We supply drives to a large maker of assembly and packing machines. It needs a compact AC servo motor, with its own angle sensor, to drive belts, screws and small arm joints that start and stop all day. Machines must resume after a power cut without a homing run. No load falls when the power goes, so the motor need not hold it. The loads are matched by toothed belt or screw, so no gearbox is wanted.

The motor replaces others on existing machines, with existing amplifiers and cables. It is a middle-priced product. The customer reopens the price every year, so parts and labour must suit steady production of 100,000 motors a year.

| Need | Target or limit |
|---|---|
| Output | 400 W at 3,000 rpm; 1.27 N m continuous, 3.8 N m peak; 4,500 rpm at most |
| Amplifier | 200 V class, three-phase; it also feeds the sensor, from a battery when the power is off |
| Rotor inertia | at most 0.4 kg cm² |
| Shaft load | 245 N sideways, 17.5 mm ahead of the mounting face; 98 N along the shaft, either way |
| Angle | absolute at power-up, at least 100,000 steps a turn |
| Mounting | 60 mm square flange, pilot 50 h7 x 3 mm, four M5 screws on a 70 mm circle, tightened from behind |
| Shaft end | 14 h6 over 25 mm, tip 30 mm from the face, key 5 x 5 x 20, M4 thread |
| Room | 135 mm behind the face; 50 mm above the axis, as delivered |
| Mass | at most 1.6 kg |
| Heat | rated torque without end on a 250 x 250 x 12 mm aluminium plate in 40 °C air; winding within class B |
| Water and dust | IP65 with plugs fitted, shaft passage excepted |
| Power plug | four 1 mm pins in a row, 3.5 mm apart; two M2 screws on a 12.4 x 19.2 mm diagonal |
| Signal plug | nine 0.6 mm pins on a 2 mm grid; two M2 screws on a 17.2 x 14 mm diagonal |

**Design reasoning**

## Sharing out 135 mm of length

1. **Put everything in one line.** From the mounting face I give 20.3 mm to the front bearing and end turns, 45 mm to the iron, 23.7 mm to the connections and rear bearing, and 32.5 mm to the encoder: 121.5 mm. An encoder with its own bearings loses. Two 4 mm bearings and an 8 mm coupling need 16 mm, and only 13.5 mm is left. The disc therefore rides on the motor shaft.

2. **Clamp an extruded frame between two die-cast brackets.** A cast frame would need draft: 1° over 62.5 mm takes 1.1 mm a side out of the stator's room. The 6063-T6 extrusion needs none. Its corners are relieved by 10.5 mm, so a straight key reaches the M5 heads. Four M3 x 80 screws tie the housing, spigots of 55.97 mm centre the A380 brackets in the 56 mm bore, and dowels clock them.

## Torque from a 56 mm ring

3. **Wind twelve separate teeth for eight poles.** In a one-piece ring, the needle would have to pass a 1.7 mm slot mouth and keep a lane free of copper. An open tooth takes 55 turns of 0.56 mm wire. Four coils in series make a phase. At an estimated 0.28 mWb a tooth they link 220 x 0.28 = 62 mWb, so 1.5 x 4 pole pairs x 0.062 x √2 gives about 0.53 N m/A. I count on 0.51 after skew. Rated torque then needs about 2.7 A with drag, and peak torque three times that, about 8.1 A, within the 9 A contacts. At 4,500 rpm the back-EMF is 0.062 x 4 x 471 x √1.5, or about 143 V between lines.

4. **Shrink the frame on to the welded ring.** The ring is 56.09 ± 0.02 mm and the bore 56 ± 0.01 mm, which gives 0.06 to 0.12 mm of grip. Aluminium outgrows steel by 56 x 11e-6 x 70 K = 0.043 mm at working heat, so at least 0.017 mm remains. The price is stress. The tie-screw holes leave 1.5 mm of wall toward the stator's seat, estimated at 151 MPa in the tightest fit against a yield of 170.

5. **Insulate thinly and pot the ends.** Aramid paper of 0.18 mm lines the slots, and PBT-GF30 insulators carry the end turns. A ring-shaped, four-layer board joins the 24 coil ends. Epoxy covers the end turns and all joints, and carries heat to the iron.

## A light rotor that runs smoothly

6. **Skew with one core shape, used twice.** Twelve teeth and eight poles cog every 15°, so two magnet rows 7.5° apart cancel the main ripple. Skewed magnets would do it too, but are a special shape. Each sintered core has its poles 3.75° off the keyway; the second is turned end for end. A 0.011 to 0.030 mm press fit carries the torque, and the key only clocks the cores.

7. **Band the magnets.** At 4,500 rpm each pulls outward with 0.0039 kg x 0.0137 m x 471² = 12 N. A 0.15 mm glass band backs up the bond and leaves 0.35 mm to the stator. Inertia is estimated at 0.10 for the cores, 0.12 for the magnets and 0.13 for the rest, in kg cm².

## Side load and a steady disc

8. **Use a 6202 in front and a 6001 behind.** Their centres are 76 mm apart, and the load is 26.5 mm ahead of the front one. The front carries 245 x 102.5 / 76 = 330 N, the rear 85 N. Bending in the C45 shaft peaks at about 20 MPa.

9. **Fix the rear bearing and let the front one slide.** With the front fixed, 93 mm of shaft and housing would grow apart by about 0.05 mm in 50 K, straight into the optical gap. From the rear bearing it is only 13 mm. Two wave washers press the rotor rearward with about 100 N. A push adds to that, on the bracket's shoulder; a pull beyond it goes through circlip and retainer. The bearings' own seals don't rub, because rubbing ones would heat the encoder.

10. **Set the optical gap by shoulders.** The disc hub stops on the shaft, and the encoder board stands on a PPS-GF40 base. The nominal gap is 0.6 mm; cement, solder and preload take 0.2. Nothing is shimmed. The glass disc is centred on the turning shaft, then cemented.

## Leads, earth and water

11. **Keep leads off the shaft.** Three phase leads run round a resin collar to the power socket. The earth lead goes the short way to a boss in the frame, and its contact mates first. Six sensor wires hang in a loop, so the cover can come off before they are unplugged.

12. **Seal each joint by squeeze.** O-rings of 1 mm lie in 0.75 mm glands at the spigots, inside the tie screws. Sponge of 1.5 mm is pressed to 1 mm under cover and power socket.

## Making

- **Die-cast:** both brackets, drafted, then turned, drilled and tapped.
- **Extruded:** frame, bored, milled and painted, with inside and end faces bare for heat and earth.
- **Stamped:** laminations, interlocked in the die; brass balance rings; spring-steel retainer.
- **Sintered:** cores, reamed.
- **Turned:** shaft, ground at its seats; aluminium disc hub.
- **Moulded:** insulators, sockets and cover in PBT-GF30, encoder base, LDPE caps.
- **Die-cut:** silicone sponge gaskets.
- **Etched:** both boards.
- **Bought:** bearings, seals, magnets, wire, paper, resin, contacts, screws, glass disc, mask, lamp and sensor.

## Assembly and service

1. Wind the teeth, close and weld the ring, solder the board, test and pot.
2. Heat the frame to 160 °C and drop it on.
3. Build the rotor, balance it and press on the front bearing.
4. Put seal, washers and rotor in the front bracket; lower the stator over them.
5. Fit the power socket and earth screw, then the rear bracket with its bearing, the tie screws and the circlip.
6. Fit encoder base, lamp and hub; centre the disc; fit the board and store its zero.
7. Plug in the harness and close the cover.

Four screws open the cover for service. A new disc or board needs a new zero.

## Check against the brief

| Target | Verdict |
|---|---|
| Torque, speed, amplifier | to be tested; figures above are estimates; the existing amplifiers' sensor protocol and pin order must still be asked of the buyer |
| Inertia 0.4 kg cm² | met by estimate, 0.35 |
| Shaft load | shaft met by calculation: with 7 MPa of peak torsion, √(20² + 3 x 7²) = 23 MPa, tripled for notches about 70, against some 250 MPa of fatigue strength; bearing life under both loads to be tested |
| Absolute angle, 100,000 steps | met, 17 bits give 131,072; the battery at the amplifier keeps the count of turns |
| Mounting, shaft end, plugs | met: pilot 49.975 to 50 x 3 mm, four 5.8 mm holes on 70 mm; shaft 13.989 to 14 mm over 25.5 mm, tip at 30 mm, key 5 x 5 x 20, M4; pins 3.5 and 2 mm apart, M2 threads on 12.4 x 19.2 and 17.2 x 14 mm |
| Length 135 mm | met, 121.5 |
| Height 50 mm | met, 44.2 over the encoder cap |
| Mass 1.6 kg | met, 1.4 by estimate |
| Class B, 130 °C | to be tested; about 103 °C on a blackened plate, some 19 K more on a bare one |
| Rated torque without end | to be tested; on a bare plate the encoder is expected at 79 + 9 = 88 °C, against its 100 °C |
| IP65 | to be tested |
| Middle price | not costed; parts and labour at 100,000 a year have yet to be priced |

The encoder is the weakest point. I expect 75 to 79 °C there on a blackened plate. A bare plate adds about 9 K, and the brief doesn't promise a blackened one. Parts meant for 80 °C would be 8 K short at the expected 79 + 9 = 88 °C. Every part of the encoder, from lamp to harness plug, is therefore rated for at least 100 °C, which leaves 12 K for error and may raise the price. If the encoder warms by the winding's 19 K instead, it reaches 98 °C and only 2 K is left, so the heat flow must be worked out again before release; a heat run must confirm the temperatures on a bare plate. The frame's thin wall at the tie screws comes next: the peak stress at the holes' edges must be calculated before the extrusion die is ordered, and a stronger alloy such as 6082-T6 taken if it yields, as the 60 mm square leaves no room for a thicker wall.

design.py (build123d, millimetres) builds the pieces and their assembly, and ends with product, the parts list, where each made piece names the folder of its shop programs. Its other words: bodies: what moves as one, the first standing still; joins: how the copies of a body hold; joints: a tree, each at 0 in the pose drawn; loose: taken away before the rest moves; cables: drawn only; order: each copy with the way it comes from, and how far; show: about six seconds of the product at work; stands: false if it is held, hung or bolted down; mounted: what a wall, door or bench holds; in_place: wound, tied or threaded where it sits; carries: the load of its use; yearly: how many are made in a year; spec: the ratings, loads, sizes and flows of such a product; drives: what moves each axis; tools: tool points with their payload; tolerances: datums, sizes and fits that matter, by piece. Part 1 of 2:

FILE: design.py
"""400 W AC servo motor with a 60 mm flange: 12 teeth, 8 poles, optical absolute encoder.

Motor coordinates: Z runs along the shaft from the mounting face to the rear, Y points up to the sockets.
A name that ends in _Z is a station along the shaft, one that ends in _Y a height above it.
"""

import math
from functools import cache

from build123d import *


# Outside
SIDE = 60
CORNER_R = 4
FLAT = 39  # what the corner reliefs leave of each side
RELIEF_R = 5
EDGE_R = 0.8
FLANGE_T = 7
FRAME_Z = 17
REAR_Z = 79.5
COVER_Z = 95.5
END_Z = 121.5
LEAD_IN = 0.4

# Mounting face of the 60 mm servo frame: pilot 50 h7, four M5 bolts on PCD 70, shaft 14 h6 x 30
PILOT_D, PILOT_H = 49.99, 3
BOLT_CIRCLE, BOLT_HOLE_D = 70, 5.8
SPOT_D, SPOT_DEPTH = 9.6, 0.3  # takes an ISO 4762 head wherever its bolt floats
PILOT_POCKET_R, PILOT_POCKET_W, PILOT_POCKET_ARC, PILOT_POCKET_DEPTH = 18.5, 6, 50, 2
OUTPUT_D, TIP_Z = 13.99, -30
KEY_W, KEY_L, KEY_DEPTH, KEY_Z = 5, 20, 3, -17.5  # DIN 6885 A
KEY_GRIP = 0.03  # P9
END_THREAD, END_THREAD_L, END_DRILL_L = 4, 15, 17.5

# Threads: pitch and tap drill by size
PITCH = {1.6: 0.35, 2: 0.4, 3: 0.5, 4: 0.7}
TAP_DRILL = {1.6: 1.25, 2: 1.6, 3: 2.5, 4: 3.3}
DRILL_POINT = 140
M2_CLEAR, M3_CLEAR = 2.2, 3.4

# Tie and cover screws: one of each at every corner relief
SCREW_EDGE = 3.3  # leaves as much wall toward the stator's seat as toward the outside
SCREW_FAR, SCREW_NEAR = SIDE / 2 - SCREW_EDGE, FLAT / 2 - SCREW_EDGE
TIE_L, TIE_THREAD_L, TIE_SEAT_Z, TIE_POCKET_R = 80, 12, 91, 3.2
COVER_SCREW_L = 10
TAP_DEPTH, DRILL_DEPTH = 6.5, 8
DOWEL_D, DOWEL_L = 3, 8  # clocks each bracket on the frame
DOWEL_SEAT_D, DOWEL_SEAT_L, DOWEL_DRILL, DOWEL_CLEAR = 2.98, 4.5, 2.8, 3.2
HEAD_D, HEAD_H = 5.6, 2.4
PLAIN_WASHER, SPRING_WASHER, TOOTHED_WASHER = (6, 0.5), (5.4, 0.7), (6, 0.4)  # outside, thickness

# Die castings and their spigots
STOCK = 0.5
CAST_DRAFT, CORE_DRAFT, CAST_R = 0.8, 2.5, 0.8
BORE_D = 56
SPIGOT_D, SPIGOT_BORE, SPIGOT_L = 55.97, 52, 3
SPIGOT_END_Z = FRAME_Z + SPIGOT_L
O_RING_D, O_RING_CORD, GROOVE_W, GROOVE_AT = 54.5, 1, 1.4, 0.6
ROOM_R = SPIGOT_BORE / 2 - STOCK
FRONT_HUB_R, FRONT_FLOOR_Z = 20.3, 2.5
REAR_HUB_R, REAR_FLOOR_Z = 17, 90
BOSS_D, BOSS_CIRCLE_R, RIB_W = 6.4, 18, 2.4
RECESS_D, RECESS_Z = 46, 93
COVER_PILOT_D, COVER_PILOT_H = 50.4, 1.5

# Bearings (bore, outside, width, inner ring's outside) and seal
FRONT_BEARING, FRONT_BEARING_Z = (15, 35, 11, 21.4), 3.5
REAR_BEARING, REAR_BEARING_Z = (12, 28, 8, 17.1), 81
BEARING_VARIANT = "non-contact seals 2RZ, clearance C3, polyurea grease"
FRONT_HUB_Z = FRONT_BEARING_Z + FRONT_BEARING[2]
CLIP_Z = REAR_BEARING_Z + REAR_BEARING[2]
FRONT_SEAT_D, REAR_SEAT_D = FRONT_BEARING[1] + 0.01, REAR_BEARING[1] + 0.01
SHOULDER_BORE = 23
REAR_HUB_Z = REAR_BEARING_Z + 0.15  # the outer ring stands proud, so that the retainer clamps it
WAVE_D, WAVE_BORE, WAVE_T, WAVE_WASHERS, WAVE_FREE, WAVE_GAP, WAVE_BITE = 34, 27, 0.4, 2, 2.5, 1.8, 0.2
WAVE_Z = FRONT_BEARING_Z - WAVE_GAP
SEAL_D, SEAL_W, SEAL_GRIP, SEAL_Z, SEAL_LIP_BORE = 25, 4, 0.2, -2, 20
RETAINER_D, RETAINER_T, RETAINER_LOBE_D, RETAINER_BLEND = 33, 1.5, 8.5, 2
SHORT_SCREW_L = 6
CLIP_GROOVE_D, CLIP_GROOVE_W, CLIP_T = 11.5, 1.1, 1  # DIN 471

# Stator
TEETH = 12
STATOR_D, STATOR_BORE = BORE_D + 0.09, 32  # a shrink fit that stays tight at working heat; the welded ring is gauged within 0.02
STACK_L, SHEET = 45, 0.5
SHEETS = round(STACK_L / SHEET)
STACK_Z = SPIGOT_END_Z + 0.3
STACK_END_Z = STACK_Z + STACK_L
TOOTH_W, SHOE_W, SHOE_LIP, SLOT_IN, SLOT_OUT, SLOT_R = 4.4, 6.6, 16.4, 17, 24.6, 0.3
TONGUE_R, TONGUE_AT = 0.5, 26.7
WELD_GROOVE_R, WELD_GROOVE_DEPTH = 2, 0.2  # keeps the beads under the stator's diameter
TOOTH_HOLE_AT, TOOTH_HOLE_D, TOOTH_PEG_D, TOOTH_PEG_L = 25, 1.2, 1.1, 1.5
INTERLOCK_D, INTERLOCK_H, INTERLOCK_GRIP, INTERLOCK_SPOTS = 1, 0.25, 0.01, [(26.2, -3.5), (26.2, 3.5)]
LINER_T, LINER_LAP, LINER_CUFF, LINER_CUFF_Y, LINER_FLAP_END = 0.18, 0.4, 2.5, 2.7, 15.8
LINER_L = STACK_L + 2 * LINER_CUFF
SADDLE_T, SADDLE_R, CHEEK_H = 0.9, 0.45, 5
CHEEK_IN_T, CHEEK_IN_W, CHEEK_OUT_T, CHEEK_OUT_W = 1, 8.2, 0.85, 9
WIRE_D, TURNS = 0.56, 55  # in layers of 11, 11, 11, 10, 7, 4 and 1
COIL_GAP = 2 * LINER_T + 0.04  # two flaps of paper part the phases
COIL_IN, COIL_OUT = SLOT_IN + LINER_T, SLOT_OUT - LINER_T
COIL_WINDOW = (TOOTH_W + 2 * LINER_T, STACK_L + 2 * SADDLE_T, SADDLE_R)
COIL_END_R, COIL_END_ANGLE = 23, 4
STAR_BOARD_D, STAR_BOARD_BORE, STAR_BOARD_T = 49.4, 33, 1.2
STAR_BOARD_Z = STACK_END_Z + CHEEK_H
STAR_FACE_Z = STAR_BOARD_Z + STAR_BOARD_T
COIL_HOLE_D, LEAD_HOLE_D, LEAD_PAD_ANGLE = 0.8, 1.3, -13
TERMINAL_PIN, TERMINAL_BARREL = (1.1, 1.8), (1.8, 1.2)  # diameter, length
FIRST_TOOTH = {"U": 9, "V": 10, "W": 11}  # each phase runs on through every third tooth
RESIN_D, RESIN_BORE, RESIN_COVER, RESIN_END_Z, RESIN_RAMP = 51.4, 32.2, 0.2, STAR_FACE_Z + 1.7, 2.1
GUARD_D, GUARD_BORE, GUARD_END_Z = 25, 22, REAR_BEARING_Z - RETAINER_T - 0.5

# Inside of the frame
EXTRUDED_BORE, LAND_BORE, SEAT_RELIEF_DEPTH, SEAT_RELIEF_L = BORE_D - 1.4, BORE_D - 1.2, 0.2, 1.2
EARTH_R, EARTH_ANGLE, EARTH_BOSS_W, EARTH_BOSS_PLAY, EARTH_SCREW_L = 22.2, 165, 6, 0.2, 5
EARTH_BOSS_Z, EARTH_FACE_Z = RESIN_END_Z - 1, REAR_Z - SPIGOT_L - 0.2

# Rotor
POLES, SKEW = 8, 7.5
CORE_D, CORE_BORE = 25, 16
CORE_RIB_W, CORE_RIB_H = 0.8, 0.6
CORE_KEY_W, CORE_KEY_L, CORE_KEY_DEPTH, CORE_KEYWAY_DEPTH = 3, 10, 1.8, 1.4  # DIN 6885 A
MAGNET_H, MAGNET_EDGE, MAGNET_ARC, MAGNET_L = 3, 1.1, 41, STACK_L / 2
BOND = 0.02
BAND_D = 31.3
BALANCE_D, BALANCE_T, BALANCE_HOLE_D, BALANCE_HOLE_R, BALANCE_HOLES = 30, 2.5, 2, 11.5, 8
FRONT_JOURNAL_D, REAR_JOURNAL_D = FRONT_BEARING[0] + 0.01, REAR_BEARING[0] + 0.01  # m5
JOURNAL_Z, SEAL_LEAD_IN = -4.5, (0.6, 0.2)  # a driven hub stops here, clear of the pilot; the lead-in: long, deep
COLLAR_D, COLLAR_END_Z = 19, STACK_Z - BALANCE_T
CORE_SEAT_D, CORE_SEAT_END_Z = CORE_BORE + 0.03, STACK_END_Z + BALANCE_T + 1
NECK_D, STUB_D = 15.5, 7.98
STUB_FLAT_Y, STUB_FLAT_L = 3.5, 4
CENTRE_D = 2.5
RELIEF_W, RELIEF_DEPTH = CLIP_GROOVE_W, 0.15  # one blade cuts all grooves

# Encoder
HUB_Z, HUB_D, HUB_BORE, HUB_FLANGE_D, HUB_FLANGE_T = 95.5, 15, 8, 20, 1  # it stops on a shoulder, which gives the optical gap
SET_SCREW_Z, SET_SCREW_L = 98.8, 4
DISC_Z, DISC_D, DISC_BORE, DISC_T, DISC_FLOAT = 102, 32, 12, 1, 0.2
SHAFT_END_Z = DISC_Z + DISC_T
TRACK_R, MASK_T, SENSOR_W, SENSOR_T = 13.5, 0.5, 5, 0.9
OPTICAL_GAP = 0.6  # cement, solder and the preloaded rear bearing take 0.2 of it
BOARD_Z = SHAFT_END_Z + OPTICAL_GAP + MASK_T + SENSOR_T
BOARD_D, BOARD_T, BOARD_HOLE_D = 46, 1.6, 2.7  # the holes' play sets the sensor on the tracks
BASE_D, BASE_WALL, BASE_BORE, BASE_H = RECESS_D - 0.35, 1.5, 17, BOARD_Z - RECESS_Z
NOTCH_W, NOTCH_FLOOR = 8, 3
PEG_SPOT, PEG_D, PEG_L, PEG_HOLE_D, PEG_HOLE_L = (0, 14.5), 2, 1.5, 2.5, 2
POST_D, POST_CIRCLE_R, POST_ANGLE, POST_PILOT_L = 4.8, 19.5, 60, 6
TAPPING_D, TAPPING_L, TAPPING_PILOT, TAPPING_CLEAR, TAPPING_HEAD = 2.2, 6.5, 1.75, 2.4, (4.2, 1.8)
LAMP_D, LAMP_H, LAMP_Z, LAMP_PITCH, LAMP_LEAD_R, LAMP_LEAD_D, LAMP_HOLE_D = 4.7, 4, 96, 2.54, 19.8, 0.45, 0.7
LAMP_FLANGE_D, LAMP_FLANGE_T, LAMP_TAB, LAMP_TAB_ANGLE = 5.6, 0.4, 1, -45  # JEDEC TO-46
LAMP_SEAT_D, LAMP_SEAT_DEPTH = 5.9, 2.5  # takes the largest TO-46 flange
HEADER_Y, HEADER, PLUG_NOSE, PLUG_H = -8, (8, 2.9, 4.25), (6.6, 1.9, 3), 5  # six ways, 1 mm apart
PLUG_Z = BOARD_Z + BOARD_T + HEADER[2] - PLUG_NOSE[2]

# Encoder cover
DRAFT = 1
FOOT_T, DRUM_D, DRUM_EDGE_R, COVER_WALL = 4, 54.6, 1.2, 2
DRUM_BORE = DRUM_D - 2 * COVER_WALL
TOWER_Z, TOWER_L, TOWER_W, TOWER_Y, TOWER_EDGE_R, TOWER_CORNER_R = 108, 22.6, 25, 35.5, 0.5, 1.5
CEILING_Y, CEILING_FROM = 26, 50  # it leaves the round wall at this angle
WELL_Y, WELL_PLAY, WELL_SCREW = 32, 0.15, (-1.5, 5.3)
WELL, WELL_CORNER_R = (12.6, 18.2), (9.5, 2.5)  # the two wide corners pass the inserts
WELL_RING_BORE, WELL_CORD, WELL_GLAND_W, WELL_GLAND_DEPTH = 16, 1.5, 2, 1.2
INSERT_SPOT, INSERT_D, INSERT_L = (8.6, 7), 3, 4  # for the cable plug's M2 screws
GASKET_T, GASKET_SEAT, GASKET_W, COVER_GASKET_W = 1.5, 1, 3.1, 2.5

# Sockets and caps: sizes along the shaft, across it, and corner radius
PAD_L, PAD_W, PAD_Y = 18.5, 26.5, 33.5
PAD_X, PAD_Z = (PAD_W - FLAT) / 2, REAR_Z - PAD_L / 2
POWER_FLANGE, POWER_FLANGE_T, POWER_SEAT_Y, POCKET_PLAY = (16.6, 24.6, 2), 1.6, 32.2, 0.1
POWER_SCREW, POWER_SCREW_L, POWER_SCREW_HEAD = (6.2, 9.6), 4, 3
PAD_TAP_DEPTH, PAD_DRILL_DEPTH = 2.95, 3.6
POWER_PITCH, POWER_SLOT_W, POWER_NECK_L, POWER_PIN_D = 3.5, 5, 3.5, 1.5
POWER_TIP_D, PHASE_PIN_L, EARTH_PIN_L = 1, 4.2, 5.2  # earth makes first and breaks last
POWER_BARREL_D, POWER_BARREL_L, LEDGE_FROM, LEDGE_TO, CONTACT_PLAY = 2, 2, -0.6, 0.2, 0.06
LANCE_L, LANCE_T, LANCE_BARB = 2, 0.1, 0.3
POWER_SLOT_L = 3 * POWER_PITCH + POWER_SLOT_W
POWER_SHROUD, POWER_CAP_H, POWER_CAP_PEAK = (8.4, 17, 0.6), 6.7, 1.8
SIGNAL_SHROUD, SIGNAL_CAP_H, SIGNAL_CAP_PEAK = (14, 19.6, 0.7), 5.4, 2.3
SIGNAL_FLOOR_T, SIGNAL_PITCH, SIGNAL_PIN_D, SIGNAL_PIN_L = 2, 2, 0.6, 6
SIGNAL_BEAD_D, SIGNAL_BEAD_L, SIGNAL_TAIL_D, SIGNAL_TAIL_L = 1.1, 0.6, 0.9, 2
SIGNAL_COLLAR, SIGNAL_COLLAR_T, SIGNAL_COLLAR_AT, SIGNAL_EAR_D = 1.3, 1, TOWER_Y - WELL_Y, 4.4
SHROUD_WALL, CAP_WALL = 1.1, 1
CAP_PLAY, CAP_GRIP, CAP_RIB_W = 0.1, 0.2, 1

# Wiring
LEAD_D, LEAD_BEND_R, LEAD_LANE, LEAD_RUN_Z = 1.3, 4, 1.8, 74.4  # AWG 20 in ETFE
HARNESS_D, HARNESS_RUN_Z, HARNESS_LOOP_R = 0.6, 116, 7  # AWG 28 in ETFE
LUG_T, LUG_REACH, LUG_BARREL_D = 0.7, 8, 2.6

# Labels and the paper round the shaft
LABEL_T, WARNING_SIDE, WARNING_Z, WARNING_Y = 0.1, 14, 47.6, -1
RATING_PLATE = (40, 24)  # on the far side
WRAP_FOLDS = [  # station, then the radius at every 36 degrees
    (-30.5, (7, 6.5, 7, 7, 7.5, 7.5, 8, 8.5, 7, 6.5)),
    (-29, (8, 8, 8.5, 8.5, 8.5, 8.5, 9.5, 10, 8.5, 8)),
    (-27.5, (8, 8, 10, 10, 8.5, 8, 8.5, 8.5, 8, 8.5)),
    (-24, (8, 8.5, 10.5, 10, 9.5, 8.5, 8, 8, 8.5, 8)),
    (-18, (8.5, 8, 10, 10.5, 8.5, 9, 8.5, 8.5, 8, 8.5)),
    (-11, (8, 9, 10.5, 10, 9, 8, 8.5, 8, 8.5, 8)),
    (-5, (8.5, 8, 10, 10, 8, 8.5, 8, 8.5, 8, 8)),
]

# Limits of the sizes that are held close
OUTPUT_LIMITS, PILOT_LIMITS = (13.989, 14), (49.975, 50)  # h6, h7
FRONT_SEAT_LIMITS, REAR_SEAT_LIMITS = (35, 35.016), (28, 28.016)  # H6 in front, the close end of H7 behind
BORE_LIMITS = (BORE_D - 0.01, BORE_D + 0.01)
CORE_SEAT_FIT, CORE_BORE_FIT = "h5", "H6"  # on the sizes as drawn; every core grips, and none rocks on its key
STACK_LIMITS = (STACK_L - 0.4, STACK_L + 0.1)  # the longest stack clears the front spigot
SHOULDER_PLACE = 0.05  # either way, on the faces that set the stack's room and the optical gap

UP = (Align.CENTER, Align.CENTER, Align.MIN)
DOWN = (Align.CENTER, Align.CENTER, Align.MAX)
FLIP = Rot(X=180)
TOOTH_SIDES = [Location(), FLIP]


def polar(radius, angle):
    return radius * math.cos(math.radians(angle)), radius * math.sin(math.radians(angle))


def lean(height, angle):
    return height * math.tan(math.radians(angle))


def quarter_turns(x, y):
    return [(x, y), (-y, x), (-x, -y), (y, -x)]


def diagonal(x, y):
    return [(x, y), (-x, -y)]


def grown(size, by):
    """A rounded rectangle's sizes, wider all round."""
    return size[0] + 2 * by, size[1] + 2 * by, max(size[2] + by, 0.4)


def on_top(x, y, z):
    """A plane that looks up, its x along the shaft."""
    return Plane((x, y, z), x_dir=(0, 0, 1), z_dir=(0, 1, 0))


TIE_SPOTS = quarter_turns(-SCREW_FAR, SCREW_NEAR)
COVER_SPOTS = quarter_turns(-SCREW_NEAR, SCREW_FAR)
DOWEL_SPOT = (SCREW_FAR, SCREW_NEAR)
BOLT_SPOTS = quarter_turns(*polar(BOLT_CIRCLE / 2, 45))
BOSS_ANGLES = (0, 120, 240)
BOSS_SPOTS = [polar(BOSS_CIRCLE_R, a) for a in BOSS_ANGLES]
POST_SPOTS = [polar(POST_CIRCLE_R, a + POST_ANGLE) for a in BOSS_ANGLES]
EARTH_SPOT = polar(EARTH_R, EARTH_ANGLE)
TOOTH_ANGLES = [360 / TEETH * k for k in range(TEETH)]
COIL_END_SPOTS = [polar(COIL_END_R, a + side * COIL_END_ANGLE) for a in TOOTH_ANGLES for side in (-1, 1)]
LEAD_SPOTS = {phase: polar(COIL_END_R, TOOTH_ANGLES[k] + LEAD_PAD_ANGLE) for phase, k in FIRST_TOOTH.items()}
LAMP_SPOTS = [(side * LAMP_PITCH / 2, -LAMP_LEAD_R) for side in (-1, 1)]
KEY_SEAT = on_top(0, OUTPUT_D / 2 - KEY_DEPTH, KEY_Z)
CORE_KEY_SEAT = on_top(0, CORE_BORE / 2 - CORE_KEY_DEPTH, STACK_Z + MAGNET_L)
POWER_SEAT = on_top(PAD_X, POWER_SEAT_Y, PAD_Z)
POWER_PINS = [(0, (k - 1.5) * POWER_PITCH) for k in range(4)]  # earth, U, V, W
PLUG_SCREW_SPOTS = diagonal(*POWER_SCREW)
SOCKET_SCREW_SPOTS = diagonal(POWER_SCREW[0], -POWER_SCREW[1])
SIGNAL_SEAT = on_top(0, WELL_Y, TOWER_Z)
SIGNAL_PINS = [(row * SIGNAL_PITCH, column * SIGNAL_PITCH) for row in (-1, 0, 1) for column in (-1, 0, 1)]
WELL_SCREW_SPOTS = diagonal(*WELL_SCREW)
INSERT_SPOTS = diagonal(*INSERT_SPOT)


# ---- Shared features


def turned(points):
    """A solid of revolution about Z through (radius, z) or (radius, z, corner radius)."""
    with BuildPart() as part:
        with BuildSketch(Plane.XZ) as section:
            with BuildLine():
                Polyline(*[p[:2] for p in points], close=True)
            make_face()
            for r, z, blend in (p for p in points if len(p) == 3):
                fillet(section.vertices().sort_by_distance((r, z, 0))[0], blend)
        revolve(axis=Axis.Z)
    return part.part


def ring(outside, bore, height):
    with BuildPart() as part:
        with BuildSketch():
            Circle(outside / 2)
            Circle(bore / 2, mode=Mode.SUBTRACT)
        extrude(amount=height)
    return part.part


def drafted_block(size, start, height, draft=DRAFT):
    """A rounded block that narrows away from start; a negative draft widens it."""
    with BuildPart() as part:
        for z, by in ((start, 0), (start + height, -lean(abs(height), draft))):
            with BuildSketch(Plane.XY.offset(z)):
                RectangleRounded(*grown(size, by))
        loft(ruled=True)
    return part.part


def drilled_hole(d, depth):
    """A blind hole that runs down from the origin, with its drill's point."""
    return turned([(0, 0), (d / 2, 0), (d / 2, -depth), (0, -depth - lean(d / 2, 90 - DRILL_POINT / 2))])


def tapped_hole(size, thread, drilled):
    with BuildPart() as part:
        add(drilled_hole(TAP_DRILL[size], drilled))
        Cylinder(size / 2, thread, align=DOWN)
    return part.part


def dowel_hole():
    with BuildPart() as part:
        add(drilled_hole(DOWEL_DRILL, DOWEL_SEAT_L + 1))
        Cylinder(DOWEL_SEAT_D / 2, DOWEL_SEAT_L, align=DOWN)
    return part.part


def cross_outline(inset=0.0):
    """The motor's section: a square with a relief for the key at each mounting bolt."""
    with BuildSketch() as outline:
        Rectangle(SIDE - 2 * inset, FLAT - 2 * inset)
        Rectangle(FLAT - 2 * inset, SIDE - 2 * inset)
        fillet(outline.vertices().sort_by_distance((0, 0, 0))[4:], EDGE_R - inset)
        fillet(outline.vertices().sort_by_distance((0, 0, 0))[:4], RELIEF_R + inset)
    return outline.sketch


def drafted_cross(parting, end, draft):
    with BuildPart() as part:
        loft([Pos(Z=parting) * cross_outline(), Pos(Z=end) * cross_outline(lean(abs(end - parting), draft))], ruled=True)
    return part.part


def spigot_profile(face, way):
    r, tip = SPIGOT_D / 2, face + way * SPIGOT_L
    return [(r - LEAD_IN, tip), (r, tip - way * LEAD_IN), (r, face)]


def spigot_cut(face, way):
    """What the lathe takes off a bracket's joint face, leaving the spigot and its O-ring groove."""
    tip = face + way * SPIGOT_L
    with BuildPart() as part:
        add(turned([(0, tip), *spigot_profile(face, way), (SIDE, face), (SIDE, tip + way), (0, tip + way)]))
        with Locations(Pos(Z=face + way * (GROOVE_AT + GROOVE_W / 2) - GROOVE_W / 2)):
            add(ring(SIDE, O_RING_D, GROOVE_W))
    return part.part


def spigot_stock(face, way):
    r = SPIGOT_D / 2 + STOCK
    tip = face + way * (SPIGOT_L + STOCK)
    return turned([(0, face), (r + lean(SPIGOT_L, CORE_DRAFT), face), (r, tip), (0, tip)])


# ---- Housing

FRONT_BORE = [  # as turned, from the spigot inward
    (SPIGOT_BORE / 2, SPIGOT_END_Z), (SPIGOT_BORE / 2, FRONT_HUB_Z), (FRONT_SEAT_D / 2 + LEAD_IN, FRONT_HUB_Z),
    (FRONT_SEAT_D / 2, FRONT_HUB_Z - LEAD_IN), (FRONT_SEAT_D / 2, WAVE_Z), (SEAL_D / 2 + LEAD_IN, WAVE_Z),
    (SEAL_D / 2, WAVE_Z - 2 * LEAD_IN), (SEAL_D / 2, SEAL_Z), (SEAL_LIP_BORE / 2, SEAL_Z), (SEAL_LIP_BORE / 2, -PILOT_H)]
PILOT_PROFILE = [(PILOT_D / 2 - LEAD_IN, -PILOT_H), (PILOT_D / 2, LEAD_IN - PILOT_H), (PILOT_D / 2, 0)]
STATOR_SEAT = [  # from the front: lead-in, seat, the stack's shoulder, and on to the earth boss
    (BORE_D / 2 + 0.3, FRAME_Z), (BORE_D / 2, FRAME_Z + GROOVE_AT), (BORE_D / 2, STACK_END_Z), (LAND_BORE / 2, STACK_END_Z),
    (LAND_BORE / 2, EARTH_BOSS_Z)]
SEAT_RELIEF = [(BORE_D / 2, STACK_END_Z - SEAT_RELIEF_L), (BORE_D / 2 + SEAT_RELIEF_DEPTH, STACK_END_Z - SEAT_RELIEF_L / 2),
               (BORE_D / 2 + SEAT_RELIEF_DEPTH, STACK_END_Z), (LAND_BORE / 2, STACK_END_Z)]
SPIGOT_SEAT = [(BORE_D / 2 + 0.3, REAR_Z), (BORE_D / 2, REAR_Z - GROOVE_AT), (BORE_D / 2, EARTH_FACE_Z)]
REAR_BORE = [
    (SPIGOT_BORE / 2, REAR_Z - SPIGOT_L), (SPIGOT_BORE / 2, REAR_HUB_Z), (REAR_SEAT_D / 2 + LEAD_IN, REAR_HUB_Z),
    (REAR_SEAT_D / 2, REAR_HUB_Z + LEAD_IN), (REAR_SEAT_D / 2, CLIP_Z), (SHOULDER_BORE / 2, CLIP_Z),
    (SHOULDER_BORE / 2, RECESS_Z)]
COVER_PILOT_Z = COVER_Z + COVER_PILOT_H
COVER_PILOT_PROFILE = [(COVER_PILOT_D / 2 - LEAD_IN, COVER_PILOT_Z), (COVER_PILOT_D / 2, COVER_PILOT_Z - LEAD_IN),
                       (COVER_PILOT_D / 2, COVER_Z)]
RECESS_PROFILE = [(RECESS_D / 2 + LEAD_IN, COVER_PILOT_Z), (RECESS_D / 2, COVER_PILOT_Z - LEAD_IN), (RECESS_D / 2, RECESS_Z)]


def front_casting():
    """The front bracket as it leaves the die, which parts at the mounting face."""
    nose, top, hub = -PILOT_H - STOCK, SPIGOT_END_Z + STOCK, FRONT_HUB_Z + STOCK
    pilot, seat, seal, lip = PILOT_D / 2 + STOCK, FRONT_SEAT_D / 2 - 0.3, SEAL_D / 2 - STOCK, SEAL_LIP_BORE / 2 - STOCK
    with BuildPart() as part:
        add(drafted_block((SIDE, SIDE, CORNER_R), -STOCK, FRAME_Z + 2 * STOCK, CAST_DRAFT))
        # Corner reliefs behind the flange
        with BuildPart(mode=Mode.PRIVATE) as relief:
            add(drafted_block((SIDE / 2, SIDE / 2, RELIEF_R), FLANGE_T, FRAME_Z, -DRAFT))
            fillet(relief.edges().group_by(Axis.Z)[0], CAST_R)
        with GridLocations(FLAT + SIDE / 2, FLAT + SIDE / 2, 2, 2):
            add(relief.part, mode=Mode.SUBTRACT)
        add(turned([(0, 0), (pilot + lean(PILOT_H, CORE_DRAFT), 0), (pilot, nose), (0, nose)]))
        add(spigot_stock(FRAME_Z, 1))
        # Four pockets core the pilot out
        with BuildPart(mode=Mode.PRIVATE) as pocket:
            with BuildSketch(Plane.XY.offset(nose)):
                with BuildLine(mode=Mode.PRIVATE):
                    middle = CenterArc((0, 0), PILOT_POCKET_R, -PILOT_POCKET_ARC / 2, PILOT_POCKET_ARC)
                SlotArc(middle, PILOT_POCKET_W)
            extrude(amount=STOCK + PILOT_POCKET_DEPTH, taper=3 * CORE_DRAFT)
            fillet(pocket.edges().group_by(Axis.Z)[-1], CAST_R)
        with PolarLocations(0, 4):
            add(pocket.part, mode=Mode.SUBTRACT)
        # Room for the end turns, and the cored bearing hub
        add(turned([
            (0, top), (ROOM_R, top), (ROOM_R - lean(top - FRONT_FLOOR_Z, CORE_DRAFT), FRONT_FLOOR_Z, 1.5),
            (FRONT_HUB_R + lean(hub - FRONT_FLOOR_Z, CORE_DRAFT), FRONT_FLOOR_Z, 1.5), (FRONT_HUB_R, hub), (seat, hub),
            (seat - lean(FRONT_HUB_Z - WAVE_Z, CORE_DRAFT), WAVE_Z + STOCK, CAST_R), (seal, WAVE_Z + STOCK),
            (seal - lean(SEAL_W, 2 * CORE_DRAFT), SEAL_Z + STOCK, CAST_R), (lip, SEAL_Z + STOCK), (lip - 0.3, nose),
            (0, nose)]), mode=Mode.SUBTRACT)
    return part.part


def make_front_bracket():
    with BuildPart() as part:
        add(front_casting())
        add(turned([(0, -PILOT_H), *PILOT_PROFILE, (SIDE, 0), (SIDE, -2 * PILOT_H), (0, -2 * PILOT_H)]), mode=Mode.SUBTRACT)
        add(spigot_cut(FRAME_Z, 1), mode=Mode.SUBTRACT)
        add(turned([(0, SPIGOT_END_Z), *FRONT_BORE, (0, -PILOT_H)]), mode=Mode.SUBTRACT)
        with Locations(Pos(Z=FLANGE_T)), Locations(*BOLT_SPOTS):
            CounterBoreHole(BOLT_HOLE_D / 2, SPOT_D / 2, SPOT_DEPTH)
        with Locations(Pos(Z=FRAME_Z)), Locations(*TIE_SPOTS):
            add(tapped_hole(3, TAP_DEPTH, DRILL_DEPTH), mode=Mode.SUBTRACT)
        with Locations(Pos(*DOWEL_SPOT, FRAME_Z)):
            add(dowel_hole(), mode=Mode.SUBTRACT)
    return part.part


def earth_rib(play=0.0):
    """The section of the earth boss, which also keys the stator."""
    with BuildSketch() as outline:
        with Locations(Rot(Z=EARTH_ANGLE) * Pos(BORE_D / 2)):
            SlotCenterToCenter(BORE_D - 2 * EARTH_R, EARTH_BOSS_W + 2 * play)
    return outline.sketch


def frame_outline():
    """The extruded section, with the ridge and the rib from which the power pad and the earth boss are left standing."""
    with BuildSketch() as hollow:
        Circle(EXTRUDED_BORE / 2)
        add(earth_rib(), mode=Mode.SUBTRACT)
        fillet(hollow.vertices().sort_by_distance(polar(BORE_D / 2, EARTH_ANGLE))[:2], EDGE_R)
    with BuildSketch() as outline:
        add(cross_outline())
        with Locations((PAD_X, PAD_Y)):
            Rectangle(PAD_W, PAD_Y - SIDE / 2 + 2 * EDGE_R, align=(Align.CENTER, Align.MAX))
        fillet(outline.vertices().group_by(Axis.Y)[-1], 0.4)
        add(hollow.sketch, mode=Mode.SUBTRACT)
    return outline.sketch


def make_frame():
    with BuildPart() as part:
        extrude(Pos(Z=FRAME_Z) * frame_outline(), amount=REAR_Z - FRAME_Z)
        with Locations((0, SIDE / 2, REAR_Z - PAD_L)):
            Box(SIDE, SIDE, REAR_Z, align=(Align.CENTER, Align.MIN, Align.MAX), mode=Mode.SUBTRACT)
        # Seats of the stator and both spigots, and holes for the earth screw, tie screws and dowels
        add(turned([(0, FRAME_Z), *STATOR_SEAT, (0, EARTH_BOSS_Z)]), mode=Mode.SUBTRACT)
        add(turned(SEAT_RELIEF), mode=Mode.SUBTRACT)
        add(turned([(0, REAR_Z), *SPIGOT_SEAT, (0, EARTH_FACE_Z)]), mode=Mode.SUBTRACT)
        with Locations(EARTH_SPOT):
            Hole(3 / 2)
        with Locations(*TIE_SPOTS):
            Hole(M3_CLEAR / 2)
        with Locations(Pos(*DOWEL_SPOT, FRAME_Z) * FLIP, Pos(*DOWEL_SPOT, REAR_Z)):
            add(drilled_hole(DOWEL_CLEAR, DOWEL_SEAT_L), mode=Mode.SUBTRACT)
        # Seats of the power socket and its gasket, and the way for the leads
        with BuildSketch(POWER_SEAT):
            RectangleRounded(*grown(POWER_FLANGE, POCKET_PLAY))
        extrude(amount=PAD_Y - POWER_SEAT_Y, mode=Mode.SUBTRACT)
        with BuildSketch(POWER_SEAT):
            SlotOverall(POWER_SLOT_L + 2 * (GASKET_W + POCKET_PLAY), POWER_SLOT_W + 2 * (GASKET_W + POCKET_PLAY), rotation=90)
        extrude(amount=-GASKET_SEAT, mode=Mode.SUBTRACT)
        with BuildSketch(POWER_SEAT):
            SlotOverall(POWER_SLOT_L, POWER_SLOT_W, rotation=90)
        extrude(amount=-POWER_SEAT_Y / 2, mode=Mode.SUBTRACT)
        for size, spots in ((2, PLUG_SCREW_SPOTS), (1.6, SOCKET_SCREW_SPOTS)):
            with Locations(POWER_SEAT), Locations(*spots):
                add(tapped_hole(size, PAD_TAP_DEPTH, PAD_DRILL_DEPTH), mode=Mode.SUBTRACT)
    return part.part


def rear_casting():
    """The rear bracket as it leaves the die, which parts at the face toward the frame."""
    tip, hub, top, floor = REAR_Z - SPIGOT_L - STOCK, REAR_HUB_Z - STOCK, COVER_PILOT_Z + STOCK, RECESS_Z + STOCK
    seat, shoulder, recess, pilot = REAR_SEAT_D / 2 - 0.3, SHOULDER_BORE / 2 - 0.3, RECESS_D / 2 - 0.3, COVER_PILOT_D / 2 + STOCK
    with BuildPart() as part:
        add(drafted_cross(REAR_Z - STOCK, COVER_Z + STOCK, CAST_DRAFT))
        add(spigot_stock(REAR_Z, -1))
        add(turned([(0, COVER_Z), (pilot + 0.2, COVER_Z), (pilot, top), (0, top)]))
        # Room for the leads, cored bearing hub and encoder recess
        add(turned([
            (0, tip), (ROOM_R, tip), (ROOM_R - lean(REAR_FLOOR_Z - tip, CORE_DRAFT), REAR_FLOOR_Z, CAST_R),
            (REAR_HUB_R + lean(REAR_FLOOR_Z - hub, CORE_DRAFT), REAR_FLOOR_Z, CAST_R), (REAR_HUB_R, hub), (seat, hub),
            (seat - 0.5, CLIP_Z - STOCK, CAST_R), (shoulder, CLIP_Z - STOCK), (shoulder - 0.4, floor),
            (recess - 0.4, floor, CAST_R), (recess, top), (0, top)]), mode=Mode.SUBTRACT)
        # Screw bosses with their ribs
        with BuildPart(mode=Mode.PRIVATE) as boss:
            Cone(BOSS_D / 2, BOSS_D / 2 + lean(RECESS_Z - hub, CORE_DRAFT), RECESS_Z - hub, align=UP)
            with Locations((ROOM_R - BOSS_CIRCLE_R - 2.5, 0)):
                add(drafted_block((8, RIB_W, CAST_R), 0, RECESS_Z - hub, -CORE_DRAFT))
        with Locations(Pos(Z=hub)), PolarLocations(BOSS_CIRCLE_R, len(BOSS_ANGLES)):
            add(boss.part)
        # Pockets for the tie screws' heads, open to the side and the relief
        pocket = drafted_block((4 * TIE_POCKET_R, 4 * TIE_POCKET_R, TIE_POCKET_R), TIE_SEAT_Z, COVER_Z + STOCK - TIE_SEAT_Z, -CORE_DRAFT)
        with Locations(*quarter_turns(-SCREW_FAR - TIE_POCKET_R, SCREW_NEAR + TIE_POCKET_R)):
            add(pocket, mode=Mode.SUBTRACT)
    return part.part


def make_rear_bracket():
    with BuildPart() as part:
        add(rear_casting())
        add(spigot_cut(REAR_Z, -1), mode=Mode.SUBTRACT)
        add(turned([(0, REAR_Z - SPIGOT_L), *REAR_BORE, (0, RECESS_Z)]), mode=Mode.SUBTRACT)
        add(turned([(0, RECESS_Z), *RECESS_PROFILE[::-1], *COVER_PILOT_PROFILE, (SIDE, COVER_Z), (SIDE, END_Z), (0, END_Z)]),
            mode=Mode.SUBTRACT)
        with Locations(Pos(Z=COVER_Z)):
            with Locations(*TIE_SPOTS):
                Hole(M3_CLEAR / 2)
            with Locations(*BOSS_SPOTS):  # M3 right through: retainer in front, encoder base behind
                Hole(3 / 2)
            with Locations(*COVER_SPOTS):
                add(tapped_hole(3, TAP_DEPTH, DRILL_DEPTH), mode=Mode.SUBTRACT)
        with Locations(Pos(*DOWEL_SPOT, REAR_Z) * FLIP):
            add(dowel_hole(), mode=Mode.SUBTRACT)
        with Locations(Pos(*PEG_SPOT, RECESS_Z)):
            add(drilled_hole(PEG_HOLE_D, PEG_HOLE_L), mode=Mode.SUBTRACT)
    return part.part


def retainer_outline():
    with BuildSketch() as outline:
        Circle(RETAINER_D / 2)
        with Locations(*BOSS_SPOTS):
            Circle(RETAINER_LOBE_D / 2)
        fillet([v for v in outline.vertices() if abs(math.hypot(v.X, v.Y) - RETAINER_D / 2) < 0.01], RETAINER_BLEND)
    return outline.sketch


def make_bearing_retainer():
    # Drawn flat on the outer ring; its screws spring the lobes down onto their bosses
    with BuildPart() as part:
        extrude(retainer_outline(), amount=RETAINER_T)
        Hole(SHOULDER_BORE / 2)
        with Locations(*BOSS_SPOTS):
            Hole(M3_CLEAR / 2)
    return part.part


# ---- Stator: each piece lies on the tooth that points along X


def tooth_outline():
    half = 180 / TEETH
    with BuildSketch() as outline:
        Polygon((0, 0), polar(STATOR_D, -half), polar(STATOR_D, half), align=None)
        Circle(STATOR_D / 2, mode=Mode.INTERSECT)
        Circle(STATOR_BORE / 2, mode=Mode.SUBTRACT)
        with BuildSketch(mode=Mode.SUBTRACT) as slots:
            Polygon((0, SHOE_W / 2), (SHOE_LIP, SHOE_W / 2), (SLOT_IN, TOOTH_W / 2), (SLOT_OUT, TOOTH_W / 2),
                    (SLOT_OUT, SLOT_OUT), align=None)
            fillet(slots.vertices().group_by(Axis.Y)[0], SLOT_R)
            mirror(about=Plane.XZ)
        with Locations(polar(TONGUE_AT, half)):
            Circle(TONGUE_R)
        with Locations(polar(TONGUE_AT, -half)):
            Circle(TONGUE_R, mode=Mode.SUBTRACT)
        with Locations(*[polar(STATOR_D / 2 + WELD_GROOVE_R - WELD_GROOVE_DEPTH, a) for a in (-half, half)]):
            Circle(WELD_GROOVE_R, mode=Mode.SUBTRACT)
    return outline.sketch


def make_stator_lamination():
    with BuildPart() as part:
        extrude(tooth_outline(), amount=SHEET)
        with Locations((TOOTH_HOLE_AT, 0)):
            Hole(TOOTH_HOLE_D / 2)
        # Half-sheared interlocks: each peg grips in the next sheet's pit
        with Locations(*INTERLOCK_SPOTS):
            Cylinder(INTERLOCK_D / 2, INTERLOCK_H, align=UP, mode=Mode.SUBTRACT)
            with Locations(Pos(Z=SHEET)):
                Cylinder((INTERLOCK_D + INTERLOCK_GRIP) / 2, INTERLOCK_H, align=UP)
    return part.part


def coil_edge(x, beyond=0.0):
    """A point on the side of the coil that faces the next one."""
    return x, lean(x, 180 / TEETH) - COIL_GAP / 2 + beyond


@cache
def make_slot_liner():
    """It wraps one side of a coil: over shoe, tooth flank and yoke, then back between the phases as a flap."""
    flank, tip = TOOTH_W / 2, coil_edge(SLOT_IN, -0.1)[1]
    with BuildPart() as part:
        with BuildSketch() as sleeve:
            Polygon((SLOT_IN, tip), (SLOT_IN, flank), (SLOT_OUT, flank), coil_edge(SLOT_OUT, LINER_T),
                    coil_edge(LINER_FLAP_END, LINER_T), coil_edge(LINER_FLAP_END), coil_edge(COIL_OUT),
                    (COIL_OUT, flank + LINER_T), (COIL_IN, flank + LINER_T), (COIL_IN, tip), align=None)
            fillet(sleeve.vertices().group_by(Axis.Y)[0], SLOT_R)
        extrude(amount=LINER_L / 2, both=True)
        # Its ends stand out as cuffs, and are notched where the wire turns over the tooth
        with Locations(*TOOTH_SIDES), Locations(Pos(Z=STACK_L / 2 + LINER_LAP)):
            Box(STATOR_D, 2 * LINER_CUFF_Y, LINER_CUFF, align=UP, mode=Mode.SUBTRACT)
    return part.part


@cache
def make_insulator():
    """A saddle between two cheeks, pegged to the tooth's end face; the liners' ends tuck under it."""
    inner, outer = COIL_IN - CHEEK_IN_T / 2, COIL_OUT + CHEEK_OUT_T / 2
    with BuildPart() as part:
        with BuildSketch(Plane.YZ.offset(inner)) as saddle:
            Rectangle(COIL_WINDOW[0], SADDLE_T, align=(Align.CENTER, Align.MIN))
            fillet(saddle.vertices().group_by(Axis.Y)[-1], SADDLE_R)
        extrude(amount=outer - inner)
        for x, thickness, width in ((inner, CHEEK_IN_T, CHEEK_IN_W), (outer, CHEEK_OUT_T, CHEEK_OUT_W)):
            with BuildSketch(), Locations((x, 0)):
                Rectangle(thickness, width)
            extrude(amount=CHEEK_H, taper=0.6)
        with Locations((TOOTH_HOLE_AT, 0)):
            Cone(TOOTH_PEG_D / 2 - 0.03, TOOTH_PEG_D / 2, TOOTH_PEG_L, align=DOWN)
            Cone(TOOTH_PEG_D / 2, TOOTH_PEG_D / 2 - 0.03, TOOTH_PEG_L, align=UP)
        with Locations(Pos(Z=-STACK_L / 2)), Locations(*TOOTH_SIDES):
            add(make_slot_liner(), mode=Mode.SUBTRACT)
    return part.part


@cache
def coil_envelope():
    """The outside of the winding, which fills its half of each slot, and its two ends."""
    with BuildPart() as part:
        for x in (COIL_IN, COIL_OUT):
            build = coil_edge(x)[1] - COIL_WINDOW[0] / 2
            with BuildSketch(Plane.YZ.offset(x)):
                RectangleRounded(*grown(COIL_WINDOW, build))
        loft(ruled=True)
        with Locations(Pos(Z=STACK_L / 2 + SADDLE_T + 1)), Locations(*COIL_END_SPOTS[:2]):
            Cylinder(WIRE_D / 2, CHEEK_H + STAR_BOARD_T - SADDLE_T - 0.4, align=UP)
    return part.part


def make_stator_coil():
    # Wound in layers on the tooth; the turns are drawn as one solid
    with BuildPart() as part:
        add(coil_envelope())
        with BuildSketch(Plane.YZ):
            RectangleRounded(*COIL_WINDOW)
        extrude(amount=SLOT_OUT, mode=Mode.SUBTRACT)
    return part.part


def make_lead_terminal():
    """Crimped on a phase lead and soldered in the connection board."""
    (pin_d, pin_l), (barrel_d, barrel_l) = TERMINAL_PIN, TERMINAL_BARREL
    return turned([(0, -pin_l), (pin_d / 2, -pin_l, 0.3), (pin_d / 2, 0), (barrel_d / 2, 0), (barrel_d / 2, barrel_l), (0, barrel_l)])


def make_encapsulation():
    """Resin round the end turns, the board and all its joints; its collar fences the leads off from the shaft."""
    with BuildPart() as tooth:
        extrude(tooth_outline(), amount=STACK_L / 2, both=True)
        with Locations(*TOOTH_SIDES):
            add(make_slot_liner())
            with Locations(Pos(Z=STACK_L / 2)):
                add(make_insulator())
        add(coil_envelope())
        # The film of resin between two flaps is left out
        start, end = (math.hypot(*coil_edge(x, LINER_T)) for x in (LINER_FLAP_END, SLOT_OUT))
        with Locations(Rot(Z=180 / TEETH) * Pos((start + end) / 2)):
            Box(end - start + LINER_T / 2, LINER_T, LINER_L)
    r, front = RESIN_D / 2, STACK_Z - CHEEK_H - RESIN_COVER
    with BuildPart() as part:
        add(turned([(RESIN_BORE / 2, front), (r, front), (r, RESIN_END_Z - RESIN_RAMP), (r - RESIN_RAMP, RESIN_END_Z),
                    (GUARD_D / 2 + 0.2, RESIN_END_Z, 1), (GUARD_D / 2, GUARD_END_Z), (GUARD_BORE / 2, GUARD_END_Z),
                    (GUARD_BORE / 2 + 0.2, STAR_BOARD_Z + 0.5), (RESIN_BORE / 2, STAR_BOARD_Z + 0.5)]))
        with Locations(Pos(Z=STACK_Z + STACK_L / 2)), PolarLocations(0, TEETH):
            add(tooth.part, mode=Mode.SUBTRACT)
        with Locations(Pos(Z=STAR_BOARD_Z)):
            add(ring(STAR_BOARD_D, STAR_BOARD_BORE, STAR_BOARD_T), mode=Mode.SUBTRACT)
        with Locations(Pos(Z=STAR_FACE_Z)), Locations(*LEAD_SPOTS.values()):
            add(make_lead_terminal(), mode=Mode.SUBTRACT)
            Cylinder(LEAD_D / 2 + 0.05, RESIN_END_Z - STAR_FACE_Z, align=UP, mode=Mode.SUBTRACT)
        # Keyway for the frame's earth boss
        extrude(Pos(Z=EARTH_BOSS_Z - EARTH_BOSS_PLAY) * earth_rib(EARTH_BOSS_PLAY), amount=CHEEK_H, mode=Mode.SUBTRACT)
    return part.part


def make_connection_board():
    with BuildPart() as part:
        add(ring(STAR_BOARD_D, STAR_BOARD_BORE, STAR_BOARD_T))
        with Locations(*COIL_END_SPOTS):
            Hole(COIL_HOLE_D / 2)
        with Locations(*LEAD_SPOTS.values()):
            Hole(LEAD_HOLE_D / 2)
    return part.part


# ---- Rotor

SHAFT_STEPS = [  # diameter, from, to
    (OUTPUT_D, TIP_Z, JOURNAL_Z), (FRONT_JOURNAL_D, JOURNAL_Z, FRONT_HUB_Z), (COLLAR_D, FRONT_HUB_Z, COLLAR_END_Z),
    (CORE_SEAT_D, COLLAR_END_Z, CORE_SEAT_END_Z), (NECK_D, CORE_SEAT_END_Z, REAR_BEARING_Z),
    (REAR_JOURNAL_D, REAR_BEARING_Z, HUB_Z), (STUB_D, HUB_Z, SHAFT_END_Z)]
SHAFT_GROOVES = [  # root diameter, from: grinding reliefs at the shoulders, and the circlip's groove
    (FRONT_JOURNAL_D - 2 * RELIEF_DEPTH, FRONT_HUB_Z - RELIEF_W),
    (REAR_JOURNAL_D - 2 * RELIEF_DEPTH, REAR_BEARING_Z), (CLIP_GROOVE_D, CLIP_Z), (STUB_D - 2 * RELIEF_DEPTH, HUB_Z)]
SHAFT_KEYWAYS = [(KEY_SEAT, KEY_L, KEY_W - KEY_GRIP), (CORE_KEY_SEAT, CORE_KEY_L, CORE_KEY_W - KEY_GRIP)]


def make_shaft():
    with BuildPart() as part:
        for d, start, end in SHAFT_STEPS:
            with BuildPart(Plane.XY.offset(start)) as step:
                Cylinder(d / 2, end - start, align=UP)
                if start == JOURNAL_Z:
                    shoulder = step.faces().sort_by(Axis.Z)[0]
                    chamfer(shoulder.edges(), *SEAL_LEAD_IN[::-1], reference=shoulder)
                elif d != COLLAR_D:
                    chamfer(step.edges().sort_by(Axis.Z)[0 if start < FRONT_HUB_Z else -1], LEAD_IN)
        for d, start in SHAFT_GROOVES:
            with Locations(Pos(Z=start)):
                add(ring(COLLAR_D, d, RELIEF_W), mode=Mode.SUBTRACT)
        for seat, length, width in SHAFT_KEYWAYS:
            with BuildSketch(seat):
                SlotOverall(length, width)
            extrude(amount=width, mode=Mode.SUBTRACT)
        with Locations(on_top(0, STUB_FLAT_Y, SET_SCREW_Z)):
            Box(STUB_FLAT_L, STUB_D, 1, align=UP, mode=Mode.SUBTRACT)
        with Locations(Pos(Z=TIP_Z) * FLIP):
            add(tapped_hole(END_THREAD, END_THREAD_L, END_DRILL_L), mode=Mode.SUBTRACT)
        with Locations(Pos(Z=SHAFT_END_Z)):
            Cone(0, CENTRE_D / 2, lean(CENTRE_D / 2, 60), align=DOWN, mode=Mode.SUBTRACT)
    return part.part


def core_outline():
    """Ribs space the magnets; the poles stand half the skew off the keyway."""
    with BuildSketch() as outline:
        Circle(CORE_D / 2 - BOND)
        with PolarLocations(CORE_D / 2, POLES, start_angle=180 / POLES - SKEW / 2):
            RectangleRounded(2 * CORE_RIB_H, CORE_RIB_W, 0.2)
    return outline.sketch


def core_keyway():
    with BuildSketch() as outline:
        RectangleRounded(CORE_KEY_W + 0.04, CORE_BORE / 2 + CORE_KEYWAY_DEPTH, 0.25, align=(Align.CENTER, Align.MIN))
    return outline.sketch


def make_rotor_core():
    """One for each row of magnets; the second is turned end for end, which skews the rows."""
    with BuildPart() as part:
        extrude(core_outline(), amount=MAGNET_L / 2, both=True)
        Hole(CORE_BORE / 2)
        chamfer(part.edges().filter_by(GeomType.CIRCLE).filter_by(lambda edge: edge.is_closed), LEAD_IN)
        extrude(core_keyway(), amount=MAGNET_L / 2, both=True, mode=Mode.SUBTRACT)
    return part.part


def make_balance_ring():
    with BuildPart() as part:
        add(ring(BALANCE_D, CORE_BORE, BALANCE_T))
        with PolarLocations(BALANCE_HOLE_R, BALANCE_HOLES):  # these take the balancing putty
            Hole(BALANCE_HOLE_D / 2)
    return part.part


@cache
def make_rotor_magnet():
    r, half = CORE_D / 2, MAGNET_ARC / 2
    with BuildPart() as part:
        with BuildSketch():
            with BuildLine():
                seat = ThreePointArc(polar(r, -half), (r, 0), polar(r, half))
                crown = ThreePointArc(polar(r + MAGNET_EDGE, -half), (r + MAGNET_H, 0), polar(r + MAGNET_EDGE, half))
                Line(seat @ 0, crown @ 0)
                Line(seat @ 1, crown @ 1)
            make_face()
        extrude(amount=MAGNET_L)
    return part.part

# North and south magnets have one shape, and lie in turn
MAGNET_PLACES = [Pos(Z=row * MAGNET_L) * Rot(Z=360 / POLES * pole + (row - 0.5) * SKEW) for row in (0, 1) for pole in range(POLES)]


def make_magnet_band():
    """Glass tape over the crowns; its resin runs into the valleys between them."""
    with BuildPart() as part:
        add(ring(BAND_D, CORE_D + 2 * MAGNET_EDGE + 0.4, STACK_L))
        with Locations(*MAGNET_PLACES):
            add(make_rotor_magnet(), mode=Mode.SUBTRACT)
    return part.part


def parallel_key(length, width):
    with BuildPart() as part:
        with BuildSketch():
            SlotOverall(length, width)
        extrude(amount=width)
        chamfer(part.edges().filter_by(Plane.XY), 0.25)
    return part.part


def make_key():
    return parallel_key(KEY_L, KEY_W)


def make_core_key():
    return parallel_key(CORE_KEY_L, CORE_KEY_W)


# ---- Encoder

DISC_PILOT_R = DISC_BORE / 2 - DISC_FLOAT  # leaves room to centre the tracks on the running shaft
HUB_PROFILE = [  # from the disc's end
    (DISC_PILOT_R - 0.3, SHAFT_END_Z), (DISC_PILOT_R, SHAFT_END_Z - 0.3), (DISC_PILOT_R, DISC_Z),
    (HUB_FLANGE_D / 2, DISC_Z), (HUB_FLANGE_D / 2, DISC_Z - HUB_FLANGE_T), (HUB_D / 2, DISC_Z - HUB_FLANGE_T), (HUB_D / 2, HUB_Z)]


def make_disc_hub():
    with BuildPart() as part:
        r = HUB_BORE / 2
        add(turned([(r, SHAFT_END_Z), *HUB_PROFILE, (r + LEAD_IN, HUB_Z), (r, HUB_Z + LEAD_IN)]))
        with Locations(on_top(0, 0, SET_SCREW_Z)):
            Cylinder(3 / 2, HUB_D, align=UP, mode=Mode.SUBTRACT)
    return part.part


def make_code_disc():
    return ring(DISC_D, DISC_BORE, DISC_T)


def make_encoder_base():
    r, slope, lamp = BASE_D / 2, lean(BASE_H, 0.6), LAMP_Z - RECESS_Z
    with BuildPart() as part:
        add(turned([(BASE_BORE / 2, 0), (r, 0), (r - slope, BASE_H), (r - BASE_WALL + slope, BASE_H),
                    (r - BASE_WALL, BASE_WALL, 0.4), (BASE_BORE / 2, BASE_WALL)]))
        # Posts for the board, cored from both ends
        with Locations(*POST_SPOTS):
            Cone(POST_D / 2 + slope, POST_D / 2, BASE_H, align=UP)
            Cone(1.3, 1.2, BASE_H - POST_PILOT_L, align=UP, mode=Mode.SUBTRACT)
            Hole(TAPPING_PILOT / 2)
        with Locations(*BOSS_SPOTS):
            Hole(M3_CLEAR / 2)
        with Locations(PEG_SPOT):
            Cone(PEG_D / 2 - 0.1, PEG_D / 2, PEG_L, align=DOWN)
        # Lamp holder, slotted for the tab and the leads
        with Locations((0, -TRACK_R)):
            Cone(LAMP_SEAT_D / 2 + 1.3, LAMP_SEAT_D / 2 + 1.2, lamp + LAMP_SEAT_DEPTH, align=UP)
            with Locations(Pos(Z=lamp)):
                Cylinder(LAMP_SEAT_D / 2, LAMP_H, align=UP, mode=Mode.SUBTRACT)
                with Locations(Rot(Z=LAMP_TAB_ANGLE)):
                    Box(LAMP_SEAT_D, LAMP_TAB + 0.3, LAMP_H, align=(Align.MIN, Align.CENTER, Align.MIN), mode=Mode.SUBTRACT)
            with Locations((0, -2)):
                add(drafted_block((LAMP_PITCH + 1, 7, 0.5), BASE_WALL, BASE_H, -DRAFT), mode=Mode.SUBTRACT)
        # Notch through which the key reaches the hub's set screw
        with Locations((0, r)):
            add(drafted_block((NOTCH_W, NOTCH_W, 0.5), NOTCH_FLOOR, BASE_H, -3), mode=Mode.SUBTRACT)
    return part.part


def make_encoder_board():
    with BuildPart() as part:
        Cylinder(BOARD_D / 2, BOARD_T, align=UP)
        with Locations(*POST_SPOTS):
            Hole(BOARD_HOLE_D / 2)
        with Locations(*LAMP_SPOTS):
            Hole(LAMP_HOLE_D / 2)
    return part.part


def make_encoder_led():
    """A lensed can whose leads are formed round the disc's rim and up through the board."""
    reach, rise = LAMP_LEAD_R - TRACK_R, BOARD_Z + BOARD_T + 0.6 - LAMP_Z
    with BuildPart() as part:
        add(turned([(0, 0), (LAMP_D / 2, 0), (LAMP_D / 2, LAMP_H), (1.9, LAMP_H), (1, LAMP_H + 0.8, 2), (0, LAMP_H + 0.8)]))
        with BuildSketch():
            Circle(LAMP_FLANGE_D / 2)
            Rectangle(LAMP_FLANGE_D / 2 + LAMP_TAB, LAMP_TAB, rotation=LAMP_TAB_ANGLE, align=(Align.MIN, Align.CENTER))
        extrude(amount=LAMP_FLANGE_T)
        for x, _ in LAMP_SPOTS:
            with BuildLine():
                FilletPolyline((x, 0, 0), (x, 0, -0.9), (x, -reach, -0.9), (x, -reach, rise), radius=0.6)
            with BuildSketch(), Locations((x, 0)):
                Circle(LAMP_LEAD_D / 2)
            sweep()
    return part.part


def make_sensor_array():
    with BuildPart() as part:
        Box(SENSOR_W, SENSOR_W, SENSOR_T, align=DOWN)
    return part.part


def make_mask():
    with BuildPart() as part:
        Box(SENSOR_W - 1, SENSOR_W - 1, MASK_T, align=DOWN)
    return part.part


def plug_nose(grip=0.0):
    """The part of the harness plug that enters the header, with its key."""
    with BuildPart() as part:
        Box(PLUG_NOSE[0] + grip, PLUG_NOSE[1] + grip, PLUG_NOSE[2], align=UP)
        with Locations((0, PLUG_NOSE[1] / 2)):
            Box(2, 0.4, PLUG_NOSE[2], align=UP)
    return part.part


def make_header():
    with BuildPart() as part:
        Box(*HEADER, align=UP)
        with Locations(Pos(Z=HEADER[2] - PLUG_NOSE[2])):
            add(plug_nose(), mode=Mode.SUBTRACT)
    return part.part


def make_harness_plug():
    with BuildPart() as part:
        add(plug_nose(0.06))
        with Locations(Pos(Z=PLUG_NOSE[2])):
            Box(HEADER[0], HEADER[1], PLUG_H - PLUG_NOSE[2], align=UP)
    return part.part


def cover_mouth(by=0.0):
    """The outline of the room in the cover: round, with a flat ceiling under the tower."""
    with BuildSketch() as outline:
        r, ceiling = DRUM_BORE / 2 + by, CEILING_Y + by
        x, y = polar(r, CEILING_FROM)
        corner = x - lean(ceiling - y, CEILING_FROM)
        Circle(r)
        Polygon((0, 0), (x, y), (corner, ceiling), (-corner, ceiling), (-x, y), align=None)
        fillet(outline.vertices().group_by(Axis.Y)[-1], 2 + by)
    return outline.sketch


def cover_room():
    depth = END_Z - COVER_WALL - COVER_Z
    with BuildPart() as part:
        loft([Pos(Z=COVER_Z) * cover_mouth(), Pos(Z=COVER_Z + depth) * cover_mouth(-lean(depth, DRAFT))], ruled=True)
        fillet(part.edges().group_by(Axis.Z)[-1], 0.6)
        extrude(Pos(Z=COVER_Z) * cover_mouth(COVER_GASKET_W + POCKET_PLAY), amount=GASKET_SEAT)
    return part.part


def well_outline(by=0.0):
    """The body of the encoder socket."""
    with BuildSketch() as outline:
        Rectangle(WELL[0] + 2 * by, WELL[1] + 2 * by)
        for way, r in zip((1, -1), WELL_CORNER_R):
            fillet([outline.vertices().sort_by_distance(spot)[0] for spot in diagonal(way * WELL[0], WELL[1])], r + by)
    return outline.sketch


def well_block(by, top, bottom):
    """It narrows downward."""
    with BuildPart() as part:
        loft([Pos(Z=top) * well_outline(by), Pos(Z=bottom) * well_outline(by - lean(top - bottom, DRAFT))], ruled=True)
    return part.part
